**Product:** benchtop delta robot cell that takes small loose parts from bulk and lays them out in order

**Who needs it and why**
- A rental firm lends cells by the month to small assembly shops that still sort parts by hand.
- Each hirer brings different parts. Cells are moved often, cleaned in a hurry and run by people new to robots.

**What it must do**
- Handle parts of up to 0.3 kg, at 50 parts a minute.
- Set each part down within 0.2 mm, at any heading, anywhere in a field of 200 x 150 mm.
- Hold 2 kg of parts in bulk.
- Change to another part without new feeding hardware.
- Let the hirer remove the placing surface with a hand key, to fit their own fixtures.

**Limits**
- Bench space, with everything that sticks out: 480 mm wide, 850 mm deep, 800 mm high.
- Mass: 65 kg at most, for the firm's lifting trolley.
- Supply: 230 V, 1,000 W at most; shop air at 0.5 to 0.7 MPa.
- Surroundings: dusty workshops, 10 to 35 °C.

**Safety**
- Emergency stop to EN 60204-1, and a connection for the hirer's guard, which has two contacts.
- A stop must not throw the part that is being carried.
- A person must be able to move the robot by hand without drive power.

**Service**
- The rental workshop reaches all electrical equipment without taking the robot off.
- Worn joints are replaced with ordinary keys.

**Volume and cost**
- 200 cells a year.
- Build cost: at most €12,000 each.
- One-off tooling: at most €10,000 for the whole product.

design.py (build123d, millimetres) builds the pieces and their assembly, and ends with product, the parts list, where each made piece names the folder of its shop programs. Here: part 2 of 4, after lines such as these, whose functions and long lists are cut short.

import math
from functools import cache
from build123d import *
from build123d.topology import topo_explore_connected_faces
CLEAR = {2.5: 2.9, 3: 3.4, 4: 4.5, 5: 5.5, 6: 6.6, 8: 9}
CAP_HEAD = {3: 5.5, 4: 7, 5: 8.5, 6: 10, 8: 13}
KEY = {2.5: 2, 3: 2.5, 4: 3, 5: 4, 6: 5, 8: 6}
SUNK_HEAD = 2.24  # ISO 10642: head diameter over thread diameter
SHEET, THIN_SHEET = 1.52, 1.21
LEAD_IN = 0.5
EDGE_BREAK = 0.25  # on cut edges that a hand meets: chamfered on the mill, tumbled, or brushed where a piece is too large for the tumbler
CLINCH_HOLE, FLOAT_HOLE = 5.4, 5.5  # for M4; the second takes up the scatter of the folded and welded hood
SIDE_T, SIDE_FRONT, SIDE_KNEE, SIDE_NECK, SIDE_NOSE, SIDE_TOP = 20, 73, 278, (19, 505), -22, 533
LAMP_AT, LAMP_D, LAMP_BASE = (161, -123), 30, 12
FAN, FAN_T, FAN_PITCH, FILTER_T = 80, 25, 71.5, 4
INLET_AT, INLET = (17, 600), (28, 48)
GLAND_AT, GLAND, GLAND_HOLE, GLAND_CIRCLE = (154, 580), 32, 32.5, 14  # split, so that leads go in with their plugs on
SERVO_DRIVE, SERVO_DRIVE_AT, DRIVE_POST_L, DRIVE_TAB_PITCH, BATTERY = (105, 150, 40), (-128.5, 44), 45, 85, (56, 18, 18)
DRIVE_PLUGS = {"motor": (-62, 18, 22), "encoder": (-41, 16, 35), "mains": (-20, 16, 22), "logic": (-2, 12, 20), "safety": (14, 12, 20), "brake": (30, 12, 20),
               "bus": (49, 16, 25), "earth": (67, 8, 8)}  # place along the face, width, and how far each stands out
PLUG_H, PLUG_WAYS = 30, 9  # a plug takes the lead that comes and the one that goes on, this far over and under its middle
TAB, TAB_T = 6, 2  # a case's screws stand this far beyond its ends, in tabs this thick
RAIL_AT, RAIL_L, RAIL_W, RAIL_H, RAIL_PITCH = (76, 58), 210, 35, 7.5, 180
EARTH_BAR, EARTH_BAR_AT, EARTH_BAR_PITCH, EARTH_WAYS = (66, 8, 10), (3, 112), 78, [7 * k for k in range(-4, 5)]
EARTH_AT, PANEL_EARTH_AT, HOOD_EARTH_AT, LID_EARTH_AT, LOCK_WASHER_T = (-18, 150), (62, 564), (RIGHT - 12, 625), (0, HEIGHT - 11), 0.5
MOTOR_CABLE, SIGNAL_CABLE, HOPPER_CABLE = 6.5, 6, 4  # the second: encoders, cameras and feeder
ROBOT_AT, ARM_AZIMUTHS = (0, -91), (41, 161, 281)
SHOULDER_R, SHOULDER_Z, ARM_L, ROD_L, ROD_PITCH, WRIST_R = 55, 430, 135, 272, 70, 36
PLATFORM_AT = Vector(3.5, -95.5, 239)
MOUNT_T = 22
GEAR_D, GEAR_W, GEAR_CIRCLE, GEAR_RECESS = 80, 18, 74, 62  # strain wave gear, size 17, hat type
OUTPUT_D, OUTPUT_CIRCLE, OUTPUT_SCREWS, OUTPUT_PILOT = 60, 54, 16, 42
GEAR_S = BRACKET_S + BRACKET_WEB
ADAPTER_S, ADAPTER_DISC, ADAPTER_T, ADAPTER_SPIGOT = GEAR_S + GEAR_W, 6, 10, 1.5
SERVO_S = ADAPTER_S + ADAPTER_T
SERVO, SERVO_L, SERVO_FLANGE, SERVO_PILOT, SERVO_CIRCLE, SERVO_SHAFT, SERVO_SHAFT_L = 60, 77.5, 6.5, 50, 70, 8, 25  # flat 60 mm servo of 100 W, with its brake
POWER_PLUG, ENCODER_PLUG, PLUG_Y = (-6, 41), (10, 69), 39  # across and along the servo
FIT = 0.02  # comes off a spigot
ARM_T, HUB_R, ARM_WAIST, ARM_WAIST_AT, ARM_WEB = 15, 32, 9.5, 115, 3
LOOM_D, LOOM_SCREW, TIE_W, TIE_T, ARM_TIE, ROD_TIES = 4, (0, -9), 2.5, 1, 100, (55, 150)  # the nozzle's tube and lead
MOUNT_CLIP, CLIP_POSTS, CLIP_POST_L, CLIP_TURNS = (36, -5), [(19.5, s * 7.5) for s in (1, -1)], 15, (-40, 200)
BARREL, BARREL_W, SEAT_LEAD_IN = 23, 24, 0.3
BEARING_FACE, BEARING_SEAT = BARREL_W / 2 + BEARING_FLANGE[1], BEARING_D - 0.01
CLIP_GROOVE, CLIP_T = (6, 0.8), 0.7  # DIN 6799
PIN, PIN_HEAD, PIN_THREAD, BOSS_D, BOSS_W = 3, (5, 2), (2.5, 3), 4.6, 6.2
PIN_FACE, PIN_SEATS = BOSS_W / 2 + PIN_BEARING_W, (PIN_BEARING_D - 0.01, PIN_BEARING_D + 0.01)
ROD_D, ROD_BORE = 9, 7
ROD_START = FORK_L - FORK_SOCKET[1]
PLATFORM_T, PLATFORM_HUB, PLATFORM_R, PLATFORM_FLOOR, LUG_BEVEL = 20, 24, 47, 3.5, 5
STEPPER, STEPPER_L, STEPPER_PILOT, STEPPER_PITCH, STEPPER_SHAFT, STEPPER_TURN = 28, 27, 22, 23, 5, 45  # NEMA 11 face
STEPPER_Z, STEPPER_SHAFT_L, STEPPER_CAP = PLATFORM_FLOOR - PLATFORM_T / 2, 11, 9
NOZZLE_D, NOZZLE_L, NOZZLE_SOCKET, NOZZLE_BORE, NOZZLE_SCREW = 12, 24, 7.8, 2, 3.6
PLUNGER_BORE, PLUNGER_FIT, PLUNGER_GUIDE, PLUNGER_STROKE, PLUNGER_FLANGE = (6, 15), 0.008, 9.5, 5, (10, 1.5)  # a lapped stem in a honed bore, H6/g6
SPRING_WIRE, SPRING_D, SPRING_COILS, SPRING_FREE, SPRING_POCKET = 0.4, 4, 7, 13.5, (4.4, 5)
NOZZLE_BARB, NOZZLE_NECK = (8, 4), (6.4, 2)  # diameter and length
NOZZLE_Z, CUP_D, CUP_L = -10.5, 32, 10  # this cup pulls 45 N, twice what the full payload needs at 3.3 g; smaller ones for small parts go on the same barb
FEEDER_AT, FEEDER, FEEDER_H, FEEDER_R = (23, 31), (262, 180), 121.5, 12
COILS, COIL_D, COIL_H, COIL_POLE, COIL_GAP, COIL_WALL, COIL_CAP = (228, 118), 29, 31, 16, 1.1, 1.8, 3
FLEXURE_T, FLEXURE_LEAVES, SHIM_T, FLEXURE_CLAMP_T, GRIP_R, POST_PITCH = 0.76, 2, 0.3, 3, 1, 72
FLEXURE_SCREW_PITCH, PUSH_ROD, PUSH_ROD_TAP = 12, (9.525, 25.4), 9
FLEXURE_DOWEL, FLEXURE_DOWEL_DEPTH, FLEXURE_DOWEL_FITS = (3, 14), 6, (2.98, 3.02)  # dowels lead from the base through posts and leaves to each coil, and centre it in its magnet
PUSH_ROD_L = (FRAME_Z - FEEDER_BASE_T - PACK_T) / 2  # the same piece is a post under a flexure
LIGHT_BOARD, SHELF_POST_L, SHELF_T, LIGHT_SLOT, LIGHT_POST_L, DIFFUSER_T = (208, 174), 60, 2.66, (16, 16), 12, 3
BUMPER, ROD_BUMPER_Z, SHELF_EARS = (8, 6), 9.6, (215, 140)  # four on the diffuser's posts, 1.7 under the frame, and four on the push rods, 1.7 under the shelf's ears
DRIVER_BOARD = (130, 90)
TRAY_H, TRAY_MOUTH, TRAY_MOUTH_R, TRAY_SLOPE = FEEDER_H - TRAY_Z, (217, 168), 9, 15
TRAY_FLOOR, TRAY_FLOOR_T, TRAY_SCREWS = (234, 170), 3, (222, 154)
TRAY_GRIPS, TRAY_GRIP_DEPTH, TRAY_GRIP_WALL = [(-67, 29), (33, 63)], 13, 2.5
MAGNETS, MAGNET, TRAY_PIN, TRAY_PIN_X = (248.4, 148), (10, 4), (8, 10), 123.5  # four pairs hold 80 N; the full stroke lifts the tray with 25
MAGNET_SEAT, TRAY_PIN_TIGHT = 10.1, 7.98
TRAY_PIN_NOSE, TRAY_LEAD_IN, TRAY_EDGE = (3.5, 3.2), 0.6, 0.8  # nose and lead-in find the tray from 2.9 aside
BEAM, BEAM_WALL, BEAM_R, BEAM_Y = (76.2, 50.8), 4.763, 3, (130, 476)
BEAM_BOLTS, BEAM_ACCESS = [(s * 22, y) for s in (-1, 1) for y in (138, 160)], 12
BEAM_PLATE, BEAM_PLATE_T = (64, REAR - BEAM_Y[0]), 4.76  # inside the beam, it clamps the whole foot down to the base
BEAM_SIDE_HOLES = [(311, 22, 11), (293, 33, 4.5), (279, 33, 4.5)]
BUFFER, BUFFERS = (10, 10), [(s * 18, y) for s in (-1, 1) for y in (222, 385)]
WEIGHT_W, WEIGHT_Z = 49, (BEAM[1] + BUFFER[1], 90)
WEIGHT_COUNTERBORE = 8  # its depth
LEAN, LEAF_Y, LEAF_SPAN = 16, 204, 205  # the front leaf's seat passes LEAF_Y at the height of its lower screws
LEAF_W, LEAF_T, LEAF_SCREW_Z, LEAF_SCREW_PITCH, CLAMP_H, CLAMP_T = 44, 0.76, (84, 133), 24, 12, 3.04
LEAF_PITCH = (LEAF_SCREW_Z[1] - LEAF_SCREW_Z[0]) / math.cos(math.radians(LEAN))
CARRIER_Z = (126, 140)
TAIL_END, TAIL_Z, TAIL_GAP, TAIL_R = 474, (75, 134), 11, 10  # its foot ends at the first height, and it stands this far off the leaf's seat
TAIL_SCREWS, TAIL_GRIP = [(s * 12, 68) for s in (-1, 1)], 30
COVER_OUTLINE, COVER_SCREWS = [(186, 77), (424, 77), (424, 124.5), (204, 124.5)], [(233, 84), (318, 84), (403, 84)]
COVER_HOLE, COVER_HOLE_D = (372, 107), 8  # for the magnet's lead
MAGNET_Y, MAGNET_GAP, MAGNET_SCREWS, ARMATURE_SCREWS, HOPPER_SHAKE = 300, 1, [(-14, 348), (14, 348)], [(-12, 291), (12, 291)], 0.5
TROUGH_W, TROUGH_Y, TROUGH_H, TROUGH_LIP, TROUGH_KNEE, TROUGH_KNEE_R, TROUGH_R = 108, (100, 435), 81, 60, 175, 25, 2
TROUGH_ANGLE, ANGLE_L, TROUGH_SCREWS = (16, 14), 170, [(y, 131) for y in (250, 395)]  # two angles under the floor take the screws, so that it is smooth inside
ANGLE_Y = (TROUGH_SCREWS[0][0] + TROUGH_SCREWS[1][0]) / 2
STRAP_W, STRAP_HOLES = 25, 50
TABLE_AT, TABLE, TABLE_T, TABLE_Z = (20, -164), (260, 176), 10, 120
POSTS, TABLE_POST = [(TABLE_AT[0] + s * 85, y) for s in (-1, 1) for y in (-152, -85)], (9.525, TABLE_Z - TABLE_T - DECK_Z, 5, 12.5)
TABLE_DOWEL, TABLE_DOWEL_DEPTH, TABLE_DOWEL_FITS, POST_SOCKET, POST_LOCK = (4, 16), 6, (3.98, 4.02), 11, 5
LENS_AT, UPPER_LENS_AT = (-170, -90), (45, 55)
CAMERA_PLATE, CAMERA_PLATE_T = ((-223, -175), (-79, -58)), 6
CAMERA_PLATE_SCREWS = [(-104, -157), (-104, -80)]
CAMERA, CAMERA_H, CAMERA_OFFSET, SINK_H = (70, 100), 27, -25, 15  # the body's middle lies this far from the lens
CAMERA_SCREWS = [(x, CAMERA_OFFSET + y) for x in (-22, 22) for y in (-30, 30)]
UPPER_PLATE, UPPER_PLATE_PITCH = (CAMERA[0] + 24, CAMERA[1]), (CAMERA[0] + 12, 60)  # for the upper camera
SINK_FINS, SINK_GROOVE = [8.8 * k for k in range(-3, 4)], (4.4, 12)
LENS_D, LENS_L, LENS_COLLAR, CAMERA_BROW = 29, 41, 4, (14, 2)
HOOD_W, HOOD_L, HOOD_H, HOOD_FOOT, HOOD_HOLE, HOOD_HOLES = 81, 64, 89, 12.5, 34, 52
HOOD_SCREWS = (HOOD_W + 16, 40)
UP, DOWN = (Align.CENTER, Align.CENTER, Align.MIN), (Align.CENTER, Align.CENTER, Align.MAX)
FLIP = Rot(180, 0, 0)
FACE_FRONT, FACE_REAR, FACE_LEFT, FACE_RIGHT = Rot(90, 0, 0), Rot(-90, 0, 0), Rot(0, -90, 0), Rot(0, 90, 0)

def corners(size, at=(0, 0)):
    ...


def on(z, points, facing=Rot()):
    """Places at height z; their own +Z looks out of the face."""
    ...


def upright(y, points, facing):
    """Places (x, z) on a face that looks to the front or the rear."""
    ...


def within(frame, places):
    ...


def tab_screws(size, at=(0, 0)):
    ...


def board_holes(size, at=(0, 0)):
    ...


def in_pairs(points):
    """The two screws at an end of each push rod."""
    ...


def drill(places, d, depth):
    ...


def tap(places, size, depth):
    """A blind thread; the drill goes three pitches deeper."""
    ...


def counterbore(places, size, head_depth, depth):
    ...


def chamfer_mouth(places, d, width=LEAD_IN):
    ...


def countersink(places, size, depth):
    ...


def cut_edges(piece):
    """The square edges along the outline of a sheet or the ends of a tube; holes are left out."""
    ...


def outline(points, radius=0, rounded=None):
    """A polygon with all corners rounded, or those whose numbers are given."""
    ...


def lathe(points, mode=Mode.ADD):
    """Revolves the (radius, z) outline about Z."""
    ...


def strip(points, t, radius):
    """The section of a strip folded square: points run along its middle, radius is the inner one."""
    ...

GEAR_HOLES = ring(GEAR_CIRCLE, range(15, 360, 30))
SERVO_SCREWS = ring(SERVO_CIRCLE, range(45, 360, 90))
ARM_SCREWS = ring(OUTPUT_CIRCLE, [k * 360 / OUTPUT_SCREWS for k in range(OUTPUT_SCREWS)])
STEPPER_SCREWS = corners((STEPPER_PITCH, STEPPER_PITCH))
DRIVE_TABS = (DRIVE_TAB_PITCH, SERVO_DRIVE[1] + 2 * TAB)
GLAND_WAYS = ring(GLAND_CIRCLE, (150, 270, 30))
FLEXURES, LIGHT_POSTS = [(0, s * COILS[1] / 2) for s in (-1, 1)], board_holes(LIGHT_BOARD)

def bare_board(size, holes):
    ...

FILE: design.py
def make_push_rod():
    """Flat bar, with a dowel hole between two screws in each end, and round edges where a flexure leaves it."""
    ends = [Pos(0, 0, PUSH_ROD_L), FLIP]
    with BuildPart() as rod:
        Box(*PUSH_ROD, PUSH_ROD_L, align=UP)
        fillet(rod.edges().filter_by(Axis.Y), GRIP_R)
        for end in ends:
            tap(within(end, on(0, in_pairs([(0, 0)]))), 3, PUSH_ROD_TAP)
        drill(ends, FLEXURE_DOWEL_FITS[0], FLEXURE_DOWEL_DEPTH)
        drill([Pos(PUSH_ROD[0] / 2, 0, ROD_BUMPER_Z) * FACE_RIGHT], 3, PUSH_ROD[0])
    return rod.part


def flexure_plate(length, grips, t, dowel_hole):
    """As wide as a push rod, with a dowel hole between two screw holes at each of the places along it."""
    places = [(x, 0) for x in grips]
    with BuildPart() as plate:
        with BuildSketch():
            RectangleRounded(length, PUSH_ROD[1], 1)
            for points, d in ((in_pairs(places), CLEAR[3]), (places, dowel_hole)):
                with Locations(*points):
                    Circle(d / 2, mode=Mode.SUBTRACT)
        extrude(amount=t)
    return plate.part


def make_flexure():
    """One leaf. It is clamped on two posts, with a push rod and a coil on each end."""
    return flexure_plate(COILS[0] + PUSH_ROD[0], [s * pitch / 2 for pitch in (COILS[0], POST_PITCH) for s in (-1, 1)], FLEXURE_T, FLEXURE_DOWEL_FITS[1])


def make_flexure_shim():
    """Keeps the leaves from fretting on each other and on what grips them."""
    return flexure_plate(PUSH_ROD[0], [0], SHIM_T, CLEAR[3])


def make_flexure_clamp():
    """Round-edged flat bar."""
    with BuildPart() as clamp:
        Box(*PUSH_ROD, FLEXURE_CLAMP_T, align=UP)
        fillet(clamp.edges().filter_by(Axis.Y), GRIP_R)
        drill(on(FLEXURE_CLAMP_T, [(0, 0), *in_pairs([(0, 0)])]), CLEAR[3], FLEXURE_CLAMP_T)
    return clamp.part


def make_driver_board():
    return bare_board(DRIVER_BOARD, board_holes(DRIVER_BOARD))


def make_light_shelf():
    """Carries and cools the backlight, whose plug hangs through its middle."""
    with BuildPart() as shelf:
        with BuildSketch():
            RectangleRounded(*LIGHT_BOARD, 4)
            RectangleRounded(*SHELF_EARS, 3)
            RectangleRounded(*LIGHT_SLOT, 3, mode=Mode.SUBTRACT)
            with Locations(*LIGHT_POSTS):
                Circle(CLEAR[3] / 2, mode=Mode.SUBTRACT)
        extrude(amount=SHELF_T)
    return shelf.part


def make_backlight_board():
    return bare_board(LIGHT_BOARD, LIGHT_POSTS)


def make_diffuser():
    with BuildPart() as diffuser:
        with BuildSketch():
            RectangleRounded(*LIGHT_BOARD, 4)
            with Locations(*LIGHT_POSTS):
                Circle(2, mode=Mode.SUBTRACT)
        extrude(amount=DIFFUSER_T)
    return diffuser.part


def make_tray():
    """A rim with sloping walls and two finger grips in each end; the floor is let in from below."""
    with BuildPart() as tray:
        with BuildSketch():
            RectangleRounded(*FEEDER, FEEDER_R)
        extrude(amount=TRAY_H)
        chamfer(tray.edges().group_by(Axis.Z)[-1], TRAY_EDGE)
        with BuildSketch(Plane.XY.offset(TRAY_H)):
            RectangleRounded(*TRAY_MOUTH, TRAY_MOUTH_R)
        extrude(amount=TRAY_FLOOR_T - TRAY_H, taper=TRAY_SLOPE, mode=Mode.SUBTRACT)
        with BuildSketch():
            RectangleRounded(TRAY_FLOOR[0] + 0.6, TRAY_FLOOR[1] + 0.6, 5.3)
        extrude(amount=TRAY_FLOOR_T, mode=Mode.SUBTRACT)
        with BuildSketch(Plane.YZ.offset(-FEEDER[0] / 2), Plane.YZ.offset(FEEDER[0] / 2 - TRAY_GRIP_DEPTH)):
            for y0, y1 in TRAY_GRIPS:
                with Locations(((y0 + y1) / 2, TRAY_H / 2)):
                    RectangleRounded(y1 - y0, TRAY_H - 2 * TRAY_GRIP_WALL, 3.3)
        extrude(amount=TRAY_GRIP_DEPTH, mode=Mode.SUBTRACT)
        tap(on(TRAY_FLOOR_T, corners(TRAY_SCREWS), FLIP), 3, 8)
        drill(on(0, corners(MAGNETS), FLIP), MAGNET_SEAT, MAGNET[1])
        chamfer_mouth(on(0, corners(MAGNETS), FLIP), MAGNET_SEAT, 0.6)
        tap(on(MAGNET[1], corners(MAGNETS), FLIP), 3, 7)
        with BuildSketch():
            with Locations((-TRAY_PIN_X, 0)):
                Circle(TRAY_PIN[0] / 2 + 0.1)
            with Locations((TRAY_PIN_X, 0)):
                SlotOverall(TRAY_PIN[0] + 1.4, TRAY_PIN[0] + 0.2)
        extrude(amount=TRAY_GRIP_WALL, mode=Mode.SUBTRACT)
        chamfer([e for e in tray.edges().group_by(Axis.Z)[0] if math.hypot(abs(e.center().X) - TRAY_PIN_X, e.center().Y) < 5], TRAY_LEAD_IN)
    return tray.part


def make_tray_floor():
    with BuildPart() as floor:
        with BuildSketch():
            RectangleRounded(*TRAY_FLOOR, 5)
        extrude(amount=TRAY_FLOOR_T)
        countersink(on(0, corners(TRAY_SCREWS), FLIP), 3, TRAY_FLOOR_T)
    return floor.part


# ================================================================ hopper
def seat_y(z):
    """Where the front leaf's seat lies at a height."""
    return LEAF_Y + (z - LEAF_SCREW_Z[0]) * math.tan(math.radians(LEAN))


TAIL_Y = seat_y(TAIL_Z[0]) + LEAF_SPAN  # the counterweight's upright rear face, under the leaf


def leaf_seats(level):
    """The middle of the front and the rear seat at the lower (0) or upper (1) screws: z looks out of it, y up the leaf."""
    front = Pos(0, seat_y(LEAF_SCREW_Z[level]), LEAF_SCREW_Z[level]) * Rot(90 - LEAN, 0, 0)
    return [front, Pos(0, LEAF_SPAN, 0) * front * Rot(0, 180, 0)]


def leaf_screws(level, out=0):
    return [seat * Pos(s * LEAF_SCREW_PITCH / 2, 0, out) for seat in leaf_seats(level) for s in (-1, 1)]


def trough_screws(out):
    return [Pos(s * (LEAF_W / 2 + out), y, z) * Rot(0, 90 * s, 0) for s in (-1, 1) for y, z in TROUGH_SCREWS]


def leaning_bar(width, z0, z1, level, heel=None):
    """A bar between the two leaves, tapped for them; heel: the corners under the rear seat, if that stops short of the underside."""
    side = outline([(seat_y(z0), z0), *(heel or [(seat_y(z0) + LEAF_SPAN, z0)]), (seat_y(z1) + LEAF_SPAN, z1), (seat_y(z1), z1)])
    extrude(Plane.YZ * side, width / 2, both=True)
    tap(leaf_screws(level), 4, 9.5)


def make_hopper_beam():
    with BuildPart() as beam:
        with BuildSketch(Plane.XZ.offset(-BEAM_Y[0])):
            with Locations((0, BEAM[1] / 2)):
                RectangleRounded(*BEAM, BEAM_R)
                Rectangle(BEAM[0] - 2 * BEAM_WALL, BEAM[1] - 2 * BEAM_WALL, mode=Mode.SUBTRACT)
        extrude(amount=BEAM_Y[0] - BEAM_Y[1])
        chamfer(beam.edges().filter_by(Plane.XZ), EDGE_BREAK)
        drill(on(BEAM_WALL, BEAM_BOLTS), CLEAR[6], BEAM_WALL)
        drill(on(BEAM[1], BEAM_BOLTS), BEAM_ACCESS, BEAM_WALL)
        drill(on(BEAM[1], BUFFERS), 4, BEAM_WALL)
        for y, z, d in BEAM_SIDE_HOLES:
            drill([Pos(-BEAM[0] / 2, y, z) * FACE_LEFT], d, BEAM_WALL)
    return beam.part


def make_beam_plate():
    """In the hopper's plan."""
    with BuildPart() as plate:
        with BuildSketch():
            with Locations((0, BEAM_Y[0] + BEAM_PLATE[1] / 2)):
                RectangleRounded(*BEAM_PLATE, 3)
        extrude(amount=BEAM_PLATE_T)
        drill(on(BEAM_PLATE_T, BEAM_BOLTS), CLEAR[6], BEAM_PLATE_T)
    return plate.part


def make_tail_weight():
    """Its foot is screwed to the counterweight under the rear leaf."""
    low, (foot, top) = WEIGHT_Z[0], TAIL_Z
    behind = lambda z: (seat_y(z) + LEAF_SPAN + TAIL_GAP / math.cos(math.radians(LEAN)), z)
    side = outline([(TAIL_Y, low), (TAIL_END, low), (TAIL_END, top), behind(top), behind(foot), (TAIL_Y, foot)], TAIL_R, (4,))
    with BuildPart() as tail:
        extrude(Plane.YZ * side, WEIGHT_W / 2, both=True)
        counterbore(upright(TAIL_END, TAIL_SCREWS, FACE_REAR), 6, TAIL_END - TAIL_Y - TAIL_GRIP, TAIL_END - TAIL_Y)
    return tail.part


def make_counterweight():
    with BuildPart() as weight:
        leaning_bar(WEIGHT_W, *WEIGHT_Z, 0, [(TAIL_Y, WEIGHT_Z[0]), (TAIL_Y, TAIL_Z[0])])
        tap(upright(TAIL_Y, TAIL_SCREWS, FACE_REAR), 6, 12)
        counterbore(on(WEIGHT_Z[1], BUFFERS), 4, WEIGHT_COUNTERBORE, WEIGHT_Z[1] - WEIGHT_Z[0])
        tap(on(WEIGHT_Z[1], MAGNET_SCREWS), 4, 8.5)
        for s, facing in ((-1, FACE_LEFT), (1, FACE_RIGHT)):
            tap([Pos(s * WEIGHT_W / 2, y, z) * facing for y, z in COVER_SCREWS], 3, 5.5)
    return weight.part


def make_trough_carrier():
    with BuildPart() as carrier:
        leaning_bar(LEAF_W, *CARRIER_Z, 1)
        tap(trough_screws(0), 4, 8.5)
        counterbore(on(CARRIER_Z[1], ARMATURE_SCREWS), 4, 8, CARRIER_Z[1] - CARRIER_Z[0])
    return carrier.part


def make_leaf_spring():
    with BuildPart() as leaf:
        with BuildSketch():
            RectangleRounded(LEAF_W, LEAF_PITCH + CLAMP_H, 1)
            with Locations(*corners((LEAF_SCREW_PITCH, LEAF_PITCH))):
                Circle(CLEAR[4] / 2, mode=Mode.SUBTRACT)
        extrude(amount=LEAF_T)
    return leaf.part


def make_leaf_clamp():
    with BuildPart() as clamp:
        with BuildSketch():
            RectangleRounded(LEAF_W, CLAMP_H, 1.5)
            with GridLocations(LEAF_SCREW_PITCH, 0, 2, 1):
                Circle(CLEAR[4] / 2, mode=Mode.SUBTRACT)
        extrude(amount=CLAMP_T)
    return clamp.part


def make_hopper_cover():
    """Lies flat: its x is the cell's y, its y the height."""
    with BuildPart() as cover:
        with BuildSketch():
            add(outline(COVER_OUTLINE, 2))
            with Locations(*COVER_SCREWS):
                Circle(CLEAR[3] / 2, mode=Mode.SUBTRACT)
            with Locations(COVER_HOLE):
                Circle(COVER_HOLE_D / 2, mode=Mode.SUBTRACT)
        extrude(amount=SHEET)
        chamfer(cut_edges(cover), EDGE_BREAK)
    return cover.part


def make_trough():
    """Floor and two sides from one blank; its underside lies at z = 0."""
    t, (front, rear) = THIN_SHEET, TROUGH_Y
    x = (TROUGH_W - t) / 2
    side = outline([(front, 0), (rear, 0), (rear, TROUGH_H), (TROUGH_KNEE, TROUGH_H), (front, TROUGH_LIP)], TROUGH_KNEE_R, (3,))
    with BuildPart() as trough:
        extrude(Plane.XZ.offset(-front) * strip([(-x, TROUGH_H), (-x, t / 2), (x, t / 2), (x, TROUGH_H)], t, TROUGH_R), rear - front, dir=(0, 1, 0))
        extrude(Plane.YZ * side, TROUGH_W, both=True, mode=Mode.INTERSECT)
        chamfer(cut_edges(trough), EDGE_BREAK)
    return trough.part


def make_trough_end():
    """Fills the trough's rear to its corners, and is TIG-welded all round, so that no small part falls through or wedges. Lies flat: its y is the height."""
    x = TROUGH_W / 2 - THIN_SHEET
    with BuildPart() as end:
        extrude(outline([(-x, THIN_SHEET), (x, THIN_SHEET), (x, TROUGH_H), (-x, TROUGH_H)], TROUGH_R, (0, 1)), THIN_SHEET, dir=(0, 0, 1))
    return end.part


def make_trough_angle():
    """Spot-welded under the trough's floor, which lies at z = 0; the carrier's side lies at x = 0."""
    t, (width, height) = THIN_SHEET, TROUGH_ANGLE
    with BuildPart() as angle:
        extrude(Plane.XZ * strip([(width, -t / 2), (t / 2, -t / 2), (t / 2, -height)], t, t), ANGLE_L / 2, both=True)
        drill([Pos(t, y - ANGLE_Y, z - CARRIER_Z[1]) * FACE_RIGHT for y, z in TROUGH_SCREWS], CLEAR[4], t)
    return angle.part


def make_trough_strap():
    with BuildPart() as strap:
        with BuildSketch():
            Rectangle(TROUGH_W - 2 * THIN_SHEET, STRAP_W)
            with GridLocations(STRAP_HOLES, 0, 2, 1):
                Circle(CLEAR[3] / 2, mode=Mode.SUBTRACT)
        extrude(amount=THIN_SHEET)
    return strap.part


# ================================================================ table and camera mounts
def make_table():
    with BuildPart() as table:
        Box(*TABLE, TABLE_T, align=UP)
        chamfer(table.edges().filter_by(Axis.Z), EDGE_BREAK)
        drill(on(0, [(x - TABLE_AT[0], y - TABLE_AT[1]) for x, y in POSTS], FLIP), TABLE_DOWEL_FITS[0], TABLE_DOWEL_DEPTH)
    return table.part


def make_table_post():
    d, length, size, depth = TABLE_POST
    with BuildPart() as post:
        Cylinder(d / 2, length, align=UP)
        chamfer(post.edges().filter_by(GeomType.CIRCLE), 0.4)
        tap([FLIP], size, depth)
        drill(on(length, [(0, 0)]), TABLE_DOWEL_FITS[1], POST_SOCKET)
        chamfer_mouth(on(length, [(0, 0)]), TABLE_DOWEL_FITS[1])
        drill([Pos(d / 2, 0, length - POST_LOCK) * FACE_RIGHT], 3, d / 2)
    return post.part


def make_camera_plate():
    """In the cell's plan."""
    (x0, y0), (x1, y1) = CAMERA_PLATE
    round_lens = lambda points: [(LENS_AT[0] + x, LENS_AT[1] + y) for x, y in points]
    with BuildPart() as plate:
        extrude(outline([(x0, y0), (x1, y0), (x1, y1), (x0, y1)], 7), CAMERA_PLATE_T, dir=(0, 0, 1))
        countersink(on(CAMERA_PLATE_T, CAMERA_PLATE_SCREWS), 5, CAMERA_PLATE_T)
        drill(on(CAMERA_PLATE_T, round_lens(corners(HOOD_SCREWS))), 3, CAMERA_PLATE_T)
        countersink(on(0, round_lens(CAMERA_SCREWS), FLIP), 3, CAMERA_PLATE_T)
    return plate.part


def make_upper_camera_plate():
    """About the lens's axis; its ears are screwed to the top plate from below."""
    with BuildPart() as plate:
        with BuildSketch():
            with Locations((0, CAMERA_OFFSET)):
                RectangleRounded(*UPPER_PLATE, 7)
        extrude(amount=CAMERA_PLATE_T)
        drill(on(CAMERA_PLATE_T, corners(UPPER_PLATE_PITCH, (0, CAMERA_OFFSET))), CLEAR[4], CAMERA_PLATE_T)
        countersink(on(0, CAMERA_SCREWS, FLIP), 3, CAMERA_PLATE_T)
    return plate.part


def make_camera_heat_sink():
    """Under the camera, about the lens's axis, with fins at both ends."""
    with BuildPart() as sink:
        with BuildSketch():
            with Locations((0, CAMERA_OFFSET)):
                RectangleRounded(*CAMERA, 2)
            with Locations(*[(x, CAMERA_OFFSET + s * CAMERA[1] / 2) for x in SINK_FINS for s in (-1, 1)]):
                SlotOverall(2 * SINK_GROOVE[1], SINK_GROOVE[0], rotation=90, mode=Mode.SUBTRACT)
        extrude(amount=SINK_H)
        drill(on(SINK_H, CAMERA_SCREWS), CLEAR[3], SINK_H)
    return sink.part


def make_camera_hood():
    x, foot, z = (HOOD_W - SHEET) / 2, HOOD_W / 2 + HOOD_FOOT, HOOD_H - SHEET / 2
    with BuildPart() as hood:
        extrude(Plane.XZ * strip([(-foot, SHEET / 2), (-x, SHEET / 2), (-x, z), (x, z), (x, SHEET / 2), (foot, SHEET / 2)], SHEET, SHEET), HOOD_L / 2, both=True)
        drill(on(HOOD_H, [(0, 0)]), HOOD_HOLE, SHEET)
        drill(on(HOOD_H, corners((HOOD_HOLES, HOOD_HOLES))), 2.5, SHEET)
        drill(on(SHEET, corners(HOOD_SCREWS)), CLEAR[3], SHEET)
    return hood.part


# ================================================================ bought: fasteners and small parts
def hex_socket(z, across, depth):
    with BuildSketch(Plane.XY.offset(z), mode=Mode.PRIVATE) as socket:
        RegularPolygon(across / 2, 6, major_radius=False)
    extrude(Plane.XY.offset(z) * socket.sketch_local, depth, dir=(0, 0, -1), mode=Mode.SUBTRACT)


def shank(d, length):
    return [(0, -length), (0.38 * d, -length), (d / 2, 0.12 * d - length)]


@cache
def make_cap_screw(d, length):
    r = CAP_HEAD[d] / 2
    with BuildPart() as screw:
        lathe([*shank(d, length), (d / 2, 0), (r, 0), (r, 0.9 * d), (r - 0.1 * d, d), (0, d)])
        hex_socket(d, KEY[d], 0.55 * d)
    return screw.part


@cache
def make_button_screw(d, length):
    r, h = 0.95 * d, 0.55 * d
    with BuildPart() as screw:
        lathe([*shank(d, length), (d / 2, 0), (r, 0), (r, 0.15 * h), (0.9 * r, 0.4 * h), (0.42 * r, h), (0, h)])
        hex_socket(h, 0.63 * d, 0.6 * h)
    return screw.part


@cache
def make_sunk_screw(d, length):
    r = SUNK_HEAD * d / 2
    with BuildPart() as screw:
        lathe([*shank(d, length), (d / 2, d / 2 - r), (r, 0), (0, 0)])
        hex_socket(0, 0.63 * d, 0.44 * d)
    return screw.part


@cache
def make_set_screw(d, length):
    with BuildPart() as screw:
        lathe([*shank(d, length), (d / 2, 0), (0, 0)])
        hex_socket(0, d / 2, 0.39 * length)
    return screw.part


@cache
def make_pin(d, length, bevel=0.1):
    with BuildPart() as pin:
        Cylinder(d / 2, length, align=UP)
        chamfer(pin.edges().filter_by(GeomType.CIRCLE), bevel * d)
    return pin.part


@cache
def make_nut(d, across, height):
    with BuildPart() as nut:
        with BuildSketch():
            RegularPolygon(across / 2, 6, major_radius=False)
            Circle(d / 2, mode=Mode.SUBTRACT)
        extrude(amount=height)
    return nut.part


@cache
def turned_part(*points):
    with BuildPart() as part:
        lathe(points)
    return part.part


def make_clinch_nut():
    return turned_part((2, -0.9), (CLINCH_HOLE / 2, -0.9), (CLINCH_HOLE / 2, 0), (3.95, 0), (3.95, 2), (2, 2))


def make_clinch_stud():
    return turned_part((0, 0), (2, 0), (2, 9.5), (1.55, 10), (0, 10))


def make_ring_magnet():
    """Countersunk for M3 on its face, at z = 0."""
    r, h = MAGNET[0] / 2, MAGNET[1]
    return turned_part((SUNK_HEAD * 1.5, 0), (r, 0), (r, h), (CLEAR[3] / 2, h), (CLEAR[3] / 2, (SUNK_HEAD * 3 - CLEAR[3]) / 2))


@cache
def make_standoff(length, stud, size=3, across=5):
    with BuildPart() as post:
        with BuildSketch():
            RegularPolygon(across / 2, 6, major_radius=False)
        extrude(amount=length)
        Cylinder(size / 2, stud, align=DOWN)
        drill(on(length, [(0, 0)]), size, 2 * size)
    return post.part


@cache
def make_o_ring(bore, cord):
    with BuildPart() as o_ring:
        Torus((bore + cord) / 2, cord / 2)
    return o_ring.part


@cache
def make_e_clip():
    with BuildPart() as clip:
        with BuildSketch():
            Circle(6)
            Circle(CLIP_GROOVE[0] / 2, mode=Mode.SUBTRACT)
            Polygon((0, -2.6), (2, -2.6), (7, -3.6), (7, 3.6), (2, 2.6), (0, 2.6), align=None, mode=Mode.SUBTRACT)
        extrude(amount=CLIP_T)
    return clip.part


def race(bore, d):
    return bore / 2 + 0.16 * (d - bore)


def make_bearing_outer(bore, d, w, flange):
    """With its shields; the flange's outer face lies at z = 0."""
    r, inner, shield, (rim, t) = d / 2, race(bore, d) + 0.03, 0.85 * d / 2, flange
    return turned_part((inner, -0.3), (shield, -0.3), (shield, 0), (rim / 2, 0), (rim / 2, -t), (r, -t), (r, 0.3 - w), (r - 0.3, -w), (shield, -w),
                       (shield, 0.3 - w), (inner, 0.3 - w), (inner, -0.8 - w / 2), (inner - 0.5, -w / 2), (inner, 0.8 - w / 2))


def make_bearing_inner(bore, d, w):
    r = race(bore, d)
    return turned_part((bore / 2, 0), (r, 0), (r, 0.82 - w / 2), (r - 0.51, -w / 2), (r, -0.82 - w / 2), (r, -w), (bore / 2, -w))


def make_wave_ring(size, height):
    return turned_part((size[0] / 2, 0), (size[1] / 2, 0), (size[1] / 2, height), (size[0] / 2, height))


def make_fork_pin():
    """A shoulder screw; its shoulder ends 0.2 short of the nut."""
    r, (head, h), (d, thread), shoulder = PIN / 2 - 0.005, PIN_HEAD, PIN_THREAD, 2 * PIN_FACE - 0.2
    with BuildPart() as pin:
        lathe([*shank(d, shoulder + thread), (d / 2, -shoulder), (r, 0.3 - shoulder), (r, 0), (head / 2, 0), (head / 2, h - 0.3), (head / 2 - 0.3, h), (0, h)])
        hex_socket(h, KEY[d], 1.3)
    return pin.part


def make_tray_pin():
    r, length, (tip, nose) = TRAY_PIN[0] / 2, TRAY_PIN[1], TRAY_PIN_NOSE
    return turned_part((0, 0), (r - LEAD_IN, 0), (r, LEAD_IN), (r, length - nose), (tip / 2, length), (0, length))

def make_rod():
    r, c, end = ROD_D / 2, SEAT_LEAD_IN, ROD_L - ROD_START
    return turned_part((ROD_BORE / 2, ROD_START), (r - c, ROD_START), (r, ROD_START + c), (r, end - c), (r - c, end), (ROD_BORE / 2, end))


def make_grommet(hole, bore, depth):
    r = hole / 2 + 0.1
    return turned_part((bore / 2, -depth), (r, -depth), (r, 0), (r + 2.4, 0), (r + 2.4, 2), (bore / 2 + 1, 2), (bore / 2, 1))


def make_lock_washer():
    return turned_part((2.15, 0), (4, 0), (4, LOCK_WASHER_T), (2.15, LOCK_WASHER_T))


def make_gland():
    """In two halves round a split insert for three leads; drawn closed."""
    r = GLAND / 2
    with BuildPart() as gland:
        lathe([(0, -12), (r, -12), (r, 7), (r + 2, 7), (r + 2, 21), (r - 1, 25), (0, 25)])
        add(make_nut(GLAND, 38, 5))
        for (x, y), d in zip(GLAND_WAYS, (SIGNAL_CABLE, SIGNAL_CABLE, HOPPER_CABLE)):
            drill(on(25, [(x, -y)]), d + 0.2, 37)
    return gland.part


def make_bumper():
    """A rubber buffer on a stud."""
    r, h = BUMPER[0] / 2, BUMPER[1]
    return turned_part((0, -8), (1.5, -8), (1.5, 0), (r, 0), (r, h - 1), (r - 1, h), (0, h))


def make_buffer():
    """Rubber mount: a stud below, a tapped hole above."""
    r, h = BUFFER[0] / 2, BUFFER[1]
    return turned_part((0, -8), (2, -8), (2, 0), (r, 0), (r, 1.5), (r - 1, h / 2), (r, h - 1.5), (r, h), (2, h), (2, h - 4.5), (0, h - 4.5))


def make_earth_bar():
    """Nine ways along y, each with its screw on top."""
    with BuildPart() as bar:
        Box(*EARTH_BAR, align=UP)
        Box(EARTH_BAR_PITCH + 10, 10, 2, align=UP)
        with Locations(*on(EARTH_BAR[2], [(x, 0) for x in EARTH_WAYS])):
            Cylinder(2.7, 2.5, align=UP)
        drill(upright(EARTH_BAR[1] / 2, [(x, EARTH_BAR[2] / 2) for x in EARTH_WAYS], FACE_REAR), 2.7, EARTH_BAR[1])
        drill(on(2, [(s * EARTH_BAR_PITCH / 2, 0) for s in (-1, 1)]), CLEAR[4], 2)
    return bar.part


def make_battery():
    with BuildPart() as battery:
        Box(*BATTERY)
    return battery.part


def make_ring_terminal():
    with BuildPart() as terminal:
        with BuildSketch():
            Circle(4.5)
            Rectangle(3.6, 12, align=(Align.CENTER, Align.MAX))
            Circle(2.15, mode=Mode.SUBTRACT)
        extrude(amount=0.8)
        with Locations(Pos(0, -6, 2.1) * FACE_FRONT):
            Cylinder(2, 6, align=UP)
    return terminal.part


@cache
def make_cable_clip():
    """Stuck on at z = 0; three leads pass along y."""
    with BuildPart() as clip:
        Box(SIDE_T, 14, 9.5, align=UP)
        with Locations((0, 0, 1.2)):
            Box(SIDE_T - 2.4, 14, 7, align=UP, mode=Mode.SUBTRACT)
    return clip.part


def cable_tie(*held):
    """Drawn tight about shapes that lie in its plane."""
    with BuildPart() as tie:
        with BuildSketch():
            inside = make_hull([edge for shape in held for edge in shape.edges()], mode=Mode.PRIVATE)
            offset(inside, TIE_T)
            add(inside, mode=Mode.SUBTRACT)
        extrude(amount=TIE_W / 2, both=True)
    return tie.part


def make_rod_tie():
    """About a rod; the tube or lead lies toward +x."""
    return cable_tie(Circle(ROD_D / 2), Pos((ROD_D + LOOM_D) / 2, 0) * Circle(LOOM_D / 2))


def make_arm_tie():
    """About the arm's shank; tube and lead lie toward +y."""
    height = 2 * ARM_WAIST + 1
    return cable_tie(Rectangle(ARM_T, height), *[Pos(s * LOOM_D / 2, (height + LOOM_D) / 2) * Circle(LOOM_D / 2) for s in (-1, 1)])


def clip_way(leads):
    """Where the middle of a P-clip's leads lies from its screw: aside, and over the seat."""
    return 5 + leads * LOOM_D / 2, LOOM_D / 2 + 1


def make_loom_clip(leads):
    """A P-clip on z = 0, with its screw at the origin; the leads pass along x."""
    y, z = clip_way(leads)
    with BuildPart() as clip:
        with Locations((0, y / 2 - 2, 0)):
            Box(8, y + 4, 2, align=UP)
        for wall, mode in ((2, Mode.ADD), (0, Mode.SUBTRACT)):
            with BuildSketch(Plane.YZ):
                with Locations((y, z)):
                    SlotOverall(leads * LOOM_D + wall, LOOM_D + wall) if leads > 1 else Circle((LOOM_D + wall) / 2)
            extrude(amount=4, both=True, mode=mode)
        drill(on(2, [(0, 0)]), CLEAR[3], 2)
    return clip.part


# ================================================================ bought: the shoulder's gear and servo, along the shoulder's axis
def make_flexspline():
    """The fixed part: the crossed roller bearing's outer ring, the hat's brim and its thin cup."""
    r, z0, z1 = (GEAR_D - FIT) / 2, GEAR_S, ADAPTER_S
    with BuildPart() as gear:
        lathe([(31, z0), (r - 0.5, z0), (r, z0 + 0.5), (r, z1), (34.3, z1), (34.3, z1 - 1.2), (32.2, z1 - 1.2), (32.2, z1), (GEAR_RECESS / 2, z1), (GEAR_RECESS / 2, z1 - 2), (20.6, z1 - 2),
               (20.6, 12), (21.35, 12), (21.35, z1 - 3), (31, z1 - 3), (31, 28), (34, 25), (31, 22)])
        drill(on(z1, GEAR_HOLES), 3.5, GEAR_W)
    return gear.part


def make_circular_spline():
    r, z0 = OUTPUT_D / 2, ARM_T / 2
    with BuildPart() as gear:
        lathe([(OUTPUT_PILOT / 2 + 0.4, z0), (22.2, z0), (22.2, z0 + 1.2), (24.3, z0 + 1.2), (24.3, z0), (r, z0), (r, 20), (30.95, 20), (30.95, 22.02), (33.93, 25), (30.95, 27.98), (30.95, 30),
               (23.5, 30), (23.5, 20), (21.4, 20), (21.4, 11.5), (OUTPUT_PILOT / 2, 11.5), (OUTPUT_PILOT / 2, z0 + 0.4)])
        drill(on(z0, ARM_SCREWS, FLIP), 3, 7)
    return gear.part


SHAFT_TIP = SERVO_S - SERVO_SHAFT_L
SHAFT_KEY, KEYSEAT, KEY_Z = (3, 14), 1.8, SHAFT_TIP + 9  # DIN 6885, 3 x 3 x 14


def make_wave_generator():
    r, floor, hub = SERVO_SHAFT / 2, SHAFT_TIP - 3, SHAFT_TIP + 17
    with BuildPart() as cam:
        lathe([(CLEAR[3] / 2, floor), (4, floor), (4, 11), (12, 11), (12, 12), (20.55, 12), (20.55, 19), (9, 19), (9, hub), (r + 0.5, hub), (r, hub - 0.5), (r, SHAFT_TIP), (CLEAR[3] / 2, SHAFT_TIP)])
        with Locations((0, r, SHAFT_TIP)):
            Box(SHAFT_KEY[0], 2.8, 20, align=UP, mode=Mode.SUBTRACT)
    return cam.part


def make_shaft_key():
    with BuildPart() as key:
        with BuildSketch(Pos(0, SERVO_SHAFT / 2 - KEYSEAT, KEY_Z) * FACE_REAR):
            SlotOverall(SHAFT_KEY[1], SHAFT_KEY[0], rotation=90)
        extrude(amount=SHAFT_KEY[0])
    return key.part


def make_servo_housing():
    """A flat 60 mm servo: flange at z = 0, with both plugs on top and four screws in its end cap."""
    notch, end = 20, SERVO_L - 3
    cap_screws = corners((SERVO - 5.5, 2 * notch - 5.5))
    with BuildPart() as housing:
        with BuildSketch():
            Rectangle(SERVO, SERVO)
            Circle(GEAR_D / 2, mode=Mode.INTERSECT)
        extrude(amount=end)
        with Locations(*on(SERVO_FLANGE, corners((SERVO + 2 * notch, SERVO + 2 * notch)))):
            Box(SERVO, SERVO, SERVO_L, align=UP, mode=Mode.SUBTRACT)
        with Locations(*on(12, [(x, s * SERVO / 2) for x in (-16, 16) for s in (-1, 1)])):
            Box(3, 2, 44, align=UP, mode=Mode.SUBTRACT)
        with Locations(*[(x * SERVO / 2, y * (notch - 2), z) for x in (-1, 1) for y in (-1, 1) for z in (18, 60)]):
            Box(5, 4, 12, mode=Mode.SUBTRACT)
        drill(on(end, cap_screws), 4.6, 3)
        with Locations(*on(end - 3, cap_screws)):
            Cylinder(1.9, 2, align=UP)
        with Locations((0, 0, end)):
            Cylinder(SERVO / 2 - 0.5, SERVO_L - end, align=UP)
        Cylinder((SERVO_PILOT - FIT) / 2, 3, align=DOWN)
        lathe([(0, -3), (5.05, -3), (5.05, 8), (26, 8), (26, 54), (5.05, 54), (5.05, 59), (26, 59), (26, end), (0, end)], Mode.SUBTRACT)
        drill(on(SERVO_FLANGE, SERVO_SCREWS), CLEAR[4], SERVO_FLANGE)
        for (x, z), length, d in ((POWER_PLUG, 16, 13), (ENCODER_PLUG, 12, 11)):
            with Locations((x, SERVO / 2 - 1, z)):
                Box(14, 17, length, align=(Align.CENTER, Align.MIN, Align.CENTER))
            with Locations((x, PLUG_Y, z)):
                Cylinder(d / 2, length / 2 + 12, align=DOWN)
    return housing.part


def make_servo_stator():
    return turned_part((15.5, 13), (18, 13), (18, 9), (24, 9), (24, 13), (26, 13), (26, 27), (24, 27), (24, 31), (18, 31), (18, 27), (15.5, 27))


def make_servo_brake():
    return turned_part((19, 33), (24, 33), (24, 54), (8, 54), (8, 38.1), (19, 38.1))


def make_servo_encoder():
    return turned_part((16, 59), (19, 59), (19, 70), (0, 70), (0, 66), (16, 66))


def make_servo_rotor():
    """Shaft, magnets, brake disc and code disc."""
    r, tip = SERVO_SHAFT / 2 - 0.005, -SERVO_SHAFT_L
    with BuildPart() as rotor:
        lathe([(0, tip), (r - 0.5, tip), (r, tip + 0.5), (r, -3), (5, -3), (5, 8.05), (7, 8.05), (7, 13), (15, 13), (15, 27), (7, 27), (7, 35.5), (18, 35.5), (18, 38), (7, 38),
               (7, 53.95), (5, 53.95), (5, 63.5), (14, 63.5), (14, 65), (0, 65)])
        drill(on(tip, [(0, 0)], FLIP), 3, 6)
        with BuildSketch(Pos(0, SERVO_SHAFT / 2 - KEYSEAT, KEY_Z - SERVO_S) * FACE_REAR):
            SlotOverall(SHAFT_KEY[1], SHAFT_KEY[0] - 0.02, rotation=90)
        extrude(amount=SHAFT_KEY[0], mode=Mode.SUBTRACT)
    return rotor.part


# ================================================================ bought: nozzle axis
STEPPER_PLUG, STEPPER_PLUG_TURN, PLUG_OUTLET = (17, 9, 15), -125, 19  # its lead leaves at the side, level with the clip
PLUG_TONGUE, PLUG_TONGUE_AT = (2.5, 5, 4), 11.5
ELBOW_Z, ELBOW_L, ELBOW_TURN = 16, 15, 100


def make_nozzle_motor():
    """Flange at z = 0; encoder on top, and a slot for the plug's tongue."""
    top = STEPPER_L + STEPPER_CAP
    with BuildPart() as motor:
        with BuildSketch():
            Rectangle(STEPPER, STEPPER)
            chamfer(vertices(), 2.2)
        extrude(amount=STEPPER_L)
        Cylinder((STEPPER_PILOT - FIT) / 2, 2, align=DOWN)
        Cylinder(7, top, align=UP)
        with Locations(Rot(0, 0, STEPPER_PLUG_TURN) * Pos(PLUG_TONGUE_AT, 0, STEPPER_L)):
            Box(*PLUG_TONGUE, align=DOWN, mode=Mode.SUBTRACT)
        lathe([(0, -2), (2.53, -2), (2.53, 4), (8.2, 4), (8.2, 22), (2.53, 22), (2.53, top - 6), (2.5, top - 6), (2.5, top), (0, top)], Mode.SUBTRACT)
        drill(on(0, STEPPER_SCREWS, FLIP), 2.5, 4)
    return motor.part


def make_nozzle_plug():
    with BuildPart() as plug:
        with Locations((10, 0, STEPPER_L)):
            Box(*STEPPER_PLUG, align=(Align.MIN, Align.CENTER, Align.MIN))
        with Locations((PLUG_TONGUE_AT, 0, STEPPER_L)):
            Box(PLUG_TONGUE[0] + 0.04, *PLUG_TONGUE[1:], align=DOWN)
    return plug.part


def make_nozzle_motor_shaft():
    r, bore = STEPPER_SHAFT / 2 - 0.005, 1.25
    with BuildPart() as shaft:
        lathe([(bore, -STEPPER_SHAFT_L), (r - 0.3, -STEPPER_SHAFT_L), (r, 0.3 - STEPPER_SHAFT_L), (r, 4.03), (8, 4.03), (8, 21.97), (r, 21.97), (r, 29.5), (bore, 29.5)])
        with Locations((2, 0, -STEPPER_SHAFT_L + 1.2)):
            Box(1, 5, 4.6, align=(Align.MIN, Align.CENTER, Align.MIN), mode=Mode.SUBTRACT)
    return shaft.part


def make_air_elbow():
    with BuildPart() as elbow:
        lathe([(0, -4), (2.5, -4), (2.5, 0), (4, 0), (4, 4), (3.4, 4), (3.4, ELBOW_Z + 3), (2.4, ELBOW_Z + 4), (0, ELBOW_Z + 4)])
        with Locations(Pos(0, 0, ELBOW_Z) * FACE_RIGHT):
            Cylinder(3, ELBOW_L, align=UP)
        with Locations(Pos(4, 0, ELBOW_Z) * FACE_RIGHT):
            Cylinder(4.5, ELBOW_L - 7, align=UP)
        drill([Pos(0, 0, -4) * FLIP], 2.4, ELBOW_Z + 5.5)
        drill([Pos(ELBOW_L, 0, ELBOW_Z) * FACE_RIGHT], 2, ELBOW_L)
    return elbow.part


def make_suction_cup():
    r, barb, neck = CUP_D / 2, NOZZLE_BARB[0] / 2, NOZZLE_NECK[0] / 2 - 0.15
    return turned_part((barb, -NOZZLE_NECK[1]), (neck, -NOZZLE_NECK[1]), (neck, 0), (7, 0), (7, -5), (r, 0.5 - CUP_L), (r, -CUP_L), (r - 0.5, -CUP_L), (6.5, -7), (barb, -6.5))


# ================================================================ bought: feeder and hopper drives
def make_voice_coil_magnet():
    r, pole = COIL_D / 2, COIL_POLE / 2
    pot = pole + 2 * COIL_GAP + COIL_WALL
    with BuildPart() as magnet:
        lathe([(0, 0), (r, 0), (r, COIL_H), (pot, COIL_H), (pot, 7), (pole, 7), (pole, COIL_H), (0, COIL_H)])
        drill(on(0, [(0, 0)], FLIP), 4, 6)
    return magnet.part


def make_voice_coil():
    """A cup that hangs in the magnet's gap, without a guide; its cap has a pilot hole, and two screws go up through it."""
    inner, top = COIL_POLE / 2 + COIL_GAP, PUSH_ROD_L - FLEXURE_CLAMP_T
    with BuildPart() as coil:
        lathe([(0, top - COIL_CAP), (inner, top - COIL_CAP), (inner, 12), (inner + COIL_WALL, 12), (inner + COIL_WALL, top), (0, top)])
        drill(on(top, in_pairs([(0, 0)])), CLEAR[3], COIL_CAP)
        drill(on(top, [(0, 0)]), FLEXURE_DOWEL_FITS[1], COIL_CAP)
    return coil.part


def make_hopper_magnet():
    y, z = MAGNET_Y + MAGNET_GAP, WEIGHT_Z[1]
    near = (Align.CENTER, Align.MIN, Align.MIN)
    with BuildPart() as magnet:
        with Locations((0, y, z)):
            Box(42, 53, 3, align=near)
        with Locations((0, y, z + 10)):
            Box(42, 36, 14, align=near)
        with Locations((0, y + 3, z + 3)):
            Box(28, 24, 28, align=near)
        drill(on(z + 3, MAGNET_SCREWS), CLEAR[4], 3)
    return magnet.part


def make_hopper_armature():
    with BuildPart() as armature:
        with Locations((0, MAGNET_Y, CARRIER_Z[0])):
            Box(42, 16, 27, align=(Align.CENTER, Align.MAX, Align.MAX))
        drill(on(CARRIER_Z[0], ARMATURE_SCREWS), 4, 8)
    return armature.part


# ================================================================ bought: cameras
CAMERA_FRONT, CAMERA_SOCKET_Z = CAMERA_OFFSET - CAMERA[1] / 2, 13
CAMERA_REAR_SOCKET = Pos(22, CAMERA_OFFSET + CAMERA[1] / 2, CAMERA_SOCKET_Z) * FACE_REAR  # M12, network and power


@cache
def make_camera():
    """Sockets in its front under a sloping brow, a C-mount on top."""
    rear = CAMERA_FRONT + CAMERA[1]
    with BuildPart() as camera:
        side = [(CAMERA_FRONT, 0), (rear, 0), (rear, CAMERA_H), (CAMERA_FRONT + CAMERA_BROW[0], CAMERA_H), (CAMERA_FRONT, CAMERA_H - CAMERA_BROW[1])]
        extrude(Plane.YZ * outline(side), CAMERA[0] / 2, both=True)
        fillet([e for e in camera.edges() if e.center().Z > 1], 2)
        Cylinder(17, CAMERA_H + LENS_COLLAR, align=UP)
        drill(on(CAMERA_H + LENS_COLLAR, [(0, 0)]), 25.4, 6)
        with Locations(Pos(-18, CAMERA_FRONT, CAMERA_SOCKET_Z) * FACE_FRONT):
            Cylinder(5, 1.5, align=UP)
        for x, d in ((-18, 7), (-6, 6), (3.5, 3.5)):
            drill(upright(CAMERA_FRONT - 1.5, [(x, CAMERA_SOCKET_Z)], FACE_FRONT), d, 9)
        with Locations((18, CAMERA_FRONT, CAMERA_SOCKET_Z + 1)):
            Box(16, 1.6, 14)
            Box(12, 24, 10, mode=Mode.SUBTRACT)
        drill([CAMERA_REAR_SOCKET], 12, 6)
        drill(on(0, CAMERA_SCREWS, FLIP), 3, 7)
    return camera.part


def make_lens():
    r = LENS_D / 2
    return turned_part((0, -4), (12.7, -4), (12.7, 0), (r, 0), (r, 10), (r - 0.7, 10), (r - 0.7, 11.5), (r, 11.5), (r, 21), (r - 0.7, 21), (r - 0.7, 22.5), (r, 22.5), (r, LENS_L),
                       (r - 2, LENS_L), (r - 4, LENS_L - 4), (6, LENS_L - 2.5), (0, LENS_L - 2))


# ================================================================ bought: cabinet equipment but for buttons and lamp
BUTTON_L, STOP_L, LAMP_L, SOCKET_L, INNER_PLUG_L, INLET_L, TERMINAL_H = 30, 38, 16, 20, 25, 30, 5


def make_button():
    return turned_part((0, -BUTTON_L), (6, -BUTTON_L), (6, -22), (8, -22), (8, 0), (9, 0), (9, 1), (8, 2), (6.6, 2), (6.6, 1.2), (5.6, 1.2), (5.6, 2), (0, 2))


def make_stop_button():
    return turned_part((0, -STOP_L), (7.5, -STOP_L), (7.5, -20), (8, -20), (8, 0), (10.5, 0), (10.5, 1.5), (11.5, 1.5), (11.5, 8), (13.3, 9.5), (13.3, 13.5), (12.3, 15), (9, 15.7), (0, 16))


def make_lamp_base():
    return turned_part((0, -LAMP_L), (8, -LAMP_L), (8, 0), (LAMP_D / 2, 0), (LAMP_D / 2, LAMP_BASE), (0, LAMP_BASE))


def make_lamp_dome():
    with BuildPart() as dome:
        with Locations((0, 0, LAMP_BASE)):
            Sphere(LAMP_D / 2, arc_size1=0, align=UP)
    return dome.part


def make_panel_socket():
    return turned_part((0, -SOCKET_L), (8, -SOCKET_L), (8, 0), (10, 0), (10, 3), (6, 3), (6, -6), (0, -6))


def make_regulator():
    """Its outlet is a bulkhead stub along -z; the bowl hangs toward +y."""
    with BuildPart() as regulator:
        Box(36, 36, 36, align=UP)
        Cylinder(8, SOCKET_L, align=DOWN)
        for facing, d, length in ((FACE_REAR, 28, 58), (FACE_FRONT, 24, 46), (FACE_RIGHT, 12, 34), (Rot(), 26, 28)):
            with Locations(Pos(0, 0, 18) * facing):
                Cylinder(d / 2, length, align=UP)
    return regulator.part


def make_inlet():
    with BuildPart() as inlet:
        Box(*INLET, INLET_L, align=DOWN)
        Box(INLET[0] + 4, INLET[1] + 4, 2.5, align=UP)
        with Locations((0, 0, -SHEET - 0.05)):
            Box(10, INLET[1] + 1.4, 3, align=DOWN)
        with Locations((0, 11, 2.5)):
            Box(22, 17, 17, align=DOWN, mode=Mode.SUBTRACT)
        with Locations((0, -14, 2.5)):
            Box(17, 10, 3, align=UP)
    return inlet.part


@cache
def make_fan():
    with BuildPart() as fan:
        with BuildSketch():
            RectangleRounded(FAN, FAN, 4)
            Circle(FAN / 2 - 2, mode=Mode.SUBTRACT)
            Rectangle(FAN - 2, 3)
            Rectangle(3, FAN - 2)
        extrude(amount=3)
        with BuildSketch():
            RectangleRounded(FAN, FAN, 4)
            Circle(FAN / 2 - 2, mode=Mode.SUBTRACT)
            Circle(16)
        extrude(amount=FAN_T)
        with Locations(*[Rot(0, 0, 360 * k / 7) * Pos(25, 0, 14) * Rot(40, 0, 0) for k in range(7)]):
            Box(22, 18, 1.2)
        drill(on(0, corners((FAN_PITCH, FAN_PITCH)), FLIP), CLEAR[4], FAN_T)
    return fan.part


@cache
def make_fan_filter():
    with BuildPart() as guard:
        with BuildSketch():
            RectangleRounded(FAN, FAN, 4)
            with GridLocations(0, 8, 1, 7):
                Rectangle(60, 5.5, mode=Mode.SUBTRACT)
            with Locations(*corners((FAN_PITCH, FAN_PITCH))):
                Circle(CLEAR[4] / 2, mode=Mode.SUBTRACT)
        extrude(amount=FILTER_T)
    return guard.part


def terminal_blocks(size, rows, lift=0):
    with Locations(*on(lift + size[2], [(0, y) for y in rows])):
        Box(size[0] - 6, 10, TERMINAL_H, align=UP)


@cache
def make_case(size, rows):
    """A unit on two screw tabs, with rows of terminals on top and vents in its sides."""
    with BuildPart() as case:
        Box(*size, align=UP)
        Box(min(size[0], 30), size[1] + 4 * TAB - 2, TAB_T, align=UP)
        terminal_blocks(size, rows)
        with Locations(*[(s * size[0] / 2, size[1] * k / 8, size[2] / 2) for s in (-1, 1) for k in range(-3, 4)]):
            Box(2, 3, 0.6 * size[2], mode=Mode.SUBTRACT)
        drill(on(TAB_T, tab_screws(size)), CLEAR[4], TAB_T)
    return case.part


def make_servo_drive():
    """Lies on its side, on four tabs, with vents in its ends; drawn with all its plugs on."""
    depth, length, height = SERVO_DRIVE
    with BuildPart() as drive:
        Box(*SERVO_DRIVE, align=UP)
        with Locations(*corners(DRIVE_TABS)):
            Box(2 * TAB, 2 * TAB, TAB_T, align=UP)
        for y, width, out in DRIVE_PLUGS.values():
            with Locations((depth / 2, y, height / 2)):
                Box(out, width, PLUG_H, align=(Align.MIN, Align.CENTER, Align.CENTER))
        with Locations(*[(depth * k / 12, s * length / 2, height / 2) for s in (-1, 1) for k in range(-5, 6) if s > 0 or abs(k) > 3]):
            Box(3, 2, 0.6 * height, mode=Mode.SUBTRACT)
        drill(on(TAB_T, corners(DRIVE_TABS)), CLEAR[4], TAB_T)
    return drive.part


def make_rail():
    """35 mm top hat rail, EN 60715."""
    half = [(13.5, 0), (13.5, RAIL_H - 1), (RAIL_W / 2, RAIL_H - 1), (RAIL_W / 2, RAIL_H), (12.5, RAIL_H), (12.5, 1)]
    with BuildPart() as rail:
        extrude(Plane.YZ * outline(half + [(-y, z) for y, z in reversed(half)]), RAIL_L / 2, both=True)
        drill(on(1, [(s * RAIL_PITCH / 2, 0) for s in (-1, 1)]), CLEAR[4], 1)
    return rail.part


def make_rail_unit(size):
    """A unit that clips over the rail's flanges, with a row of terminals at each end."""
    edge = RAIL_W / 2
    hook = [(edge, RAIL_H), (edge, RAIL_H - 1), (edge - 0.6, RAIL_H - 1), (edge, RAIL_H - 3), (edge + 2, RAIL_H - 3), (edge + 2, RAIL_H)]
    with BuildPart() as unit:
        with Locations((0, 0, RAIL_H)):
            Box(*size, align=UP)
        for s in (-1, 1):
            extrude(Plane.YZ * outline([(s * y, z) for y, z in hook]), size[0] / 2 - 2, both=True)
        terminal_blocks(size, (8 - size[1] / 2, size[1] / 2 - 8), RAIL_H)
    return unit.part


# ================================================================ places
def frame_at(origin, x_dir, z_dir):
    return Plane(origin, x_dir=x_dir, z_dir=z_dir).location


class Limb:
    """One arm with its rods, worked out from where the platform stands."""

    def __init__(self, azimuth):
        self.out, up = Vector(1, 0, 0).rotate(Axis.Z, azimuth), Vector(0, 0, 1)
        self.axis = self.out.cross(up)  # along the shoulder, toward the motor
        self.shoulder = Vector(*ROBOT_AT, SHOULDER_Z) + self.out * SHOULDER_R
        self.wrist = PLATFORM_AT + self.out * WRIST_R
        span = self.wrist - self.shoulder
        r, z = span.dot(self.out), span.Z
        self.lift = math.degrees(math.atan2(z, r) + math.acos((span.length**2 + ARM_L**2 - ROD_L**2) / (2 * ARM_L * math.hypot(r, z))))
        along = self.out.rotate(Axis((0, 0, 0), self.axis), self.lift)
        self.elbow = self.shoulder + along * ARM_L
        self.rod = (self.wrist - self.elbow).normalized()
        self.pin = self.axis.cross(self.rod).normalized()
        self.drive = frame_at(self.shoulder, self.out, self.axis)
        self.arm = frame_at(self.shoulder, along, self.axis)
        self.shafts = [frame_at(at, self.pin, self.axis) for at in (self.elbow, self.wrist)]
        self.pins = [at + self.axis * (s * ROD_PITCH / 2) for at in (self.elbow, self.wrist) for s in (-1, 1)]
        self.forks = [frame_at(at, self.rod * way, self.pin) for at, way in zip(self.pins, (1, 1, -1, -1))]
        self.rods = [frame_at(at, self.pin, self.rod) for at in self.pins[:2]]


def in_each(frames, places):
    return [frame * place for frame in frames for place in places]


LIMBS = [Limb(a) for a in ARM_AZIMUTHS]
DRIVES, SHAFTS, FORKS = [l.drive for l in LIMBS], [p for l in LIMBS for p in l.shafts], [p for l in LIMBS for p in l.forks]
SERVOS = in_each(DRIVES, [Pos(0, 0, SERVO_S)])
BEARINGS = in_each(SHAFTS, [Pos(0, 0, BEARING_FACE), Pos(0, 0, -BEARING_FACE) * FLIP])
PIN_BEARINGS = in_each(FORKS, [Pos(0, 0, -PIN_FACE) * FLIP, Pos(0, 0, PIN_FACE)])
MOUNT = Pos(*ROBOT_AT, SIDE_TOP - MOUNT_T) * Rot(0, 0, ARM_AZIMUTHS[0])
PLATFORM = Pos(PLATFORM_AT) * Rot(0, 0, ARM_AZIMUTHS[0])
NOZZLE_MOTOR = PLATFORM * Pos(0, 0, STEPPER_Z) * Rot(0, 0, STEPPER_TURN)
NOZZLE = NOZZLE_MOTOR * Pos(0, 0, NOZZLE_Z - STEPPER_Z)
PLUNGER = NOZZLE * Pos(0, 0, PLUNGER_GUIDE - NOZZLE_L)
PLUNGER_SPRING = PLUNGER * Pos(0, 0, -SPRING_POCKET[1])
AIR_ELBOW = NOZZLE_MOTOR * Pos(0, 0, STEPPER_L + STEPPER_CAP) * Rot(0, 0, ELBOW_TURN - STEPPER_TURN)
OUTSIDE = 1 if LIMBS[0].pin.dot(LIMBS[0].out) > 0 else -1  # the way along the rear limb's pins that looks away from the robot
TIES = [rod * Pos(0, 0, z) * Rot(0, 0, turn) for rod, inward in zip(LIMBS[0].rods, (90, -90)) for z, turn in zip(ROD_TIES, (90 - 90 * OUTSIDE, inward))]
LOOM_CLIPS = [LIMBS[0].arm * Pos(*LOOM_SCREW, -ARM_T / 2) * Rot(0, 180, 0), MOUNT * Pos(*MOUNT_CLIP) * Rot(0, 180, 0)]
WRIST_CLIPS = [PLATFORM * Pos(x, y, PLATFORM_T / 2 + CLIP_POST_L) * Rot(0, 0, turn) for (x, y), turn in zip(CLIP_POSTS, CLIP_TURNS)]
# The slack of tube and lead: places, and the way through each. Over the joints' whole range, no loop bends on less than 4.5 diameters
# At the shoulder each is about 133 long, and hangs in the well between the three brackets; at the wrist about 160, where 140 is the most that it spans
SHOULDER_LOOPS = [[((-52, 62, -7), (-0.5, -0.9, 0)), ((-56, 29, -8), (0.3, -1, 0)), ((-37, 1, -10.5), (0.8, -0.5, 0))],
                  [((-50, 61, -3), (-0.5, -0.9, -0.1)), ((-53, 31, -5), (0.3, -1, -0.1)), ((-35, 6, -10), (0.8, -0.5, -0.1))]]
WRIST_LOOPS = [[((100, 19, 63), (0.2, -0.5, -0.8)), ((92, -8, 34), (-0.7, -0.5, -0.5)), ((55, -10, 28), (-0.9, 0.4, 0.1))],
               [((101, -23, 61), (0.2, 0.2, -1)), ((94, -7, 24), (-0.7, 0.4, -0.6)), ((57, -2, 19), (-0.9, -0.2, 0.3))]]
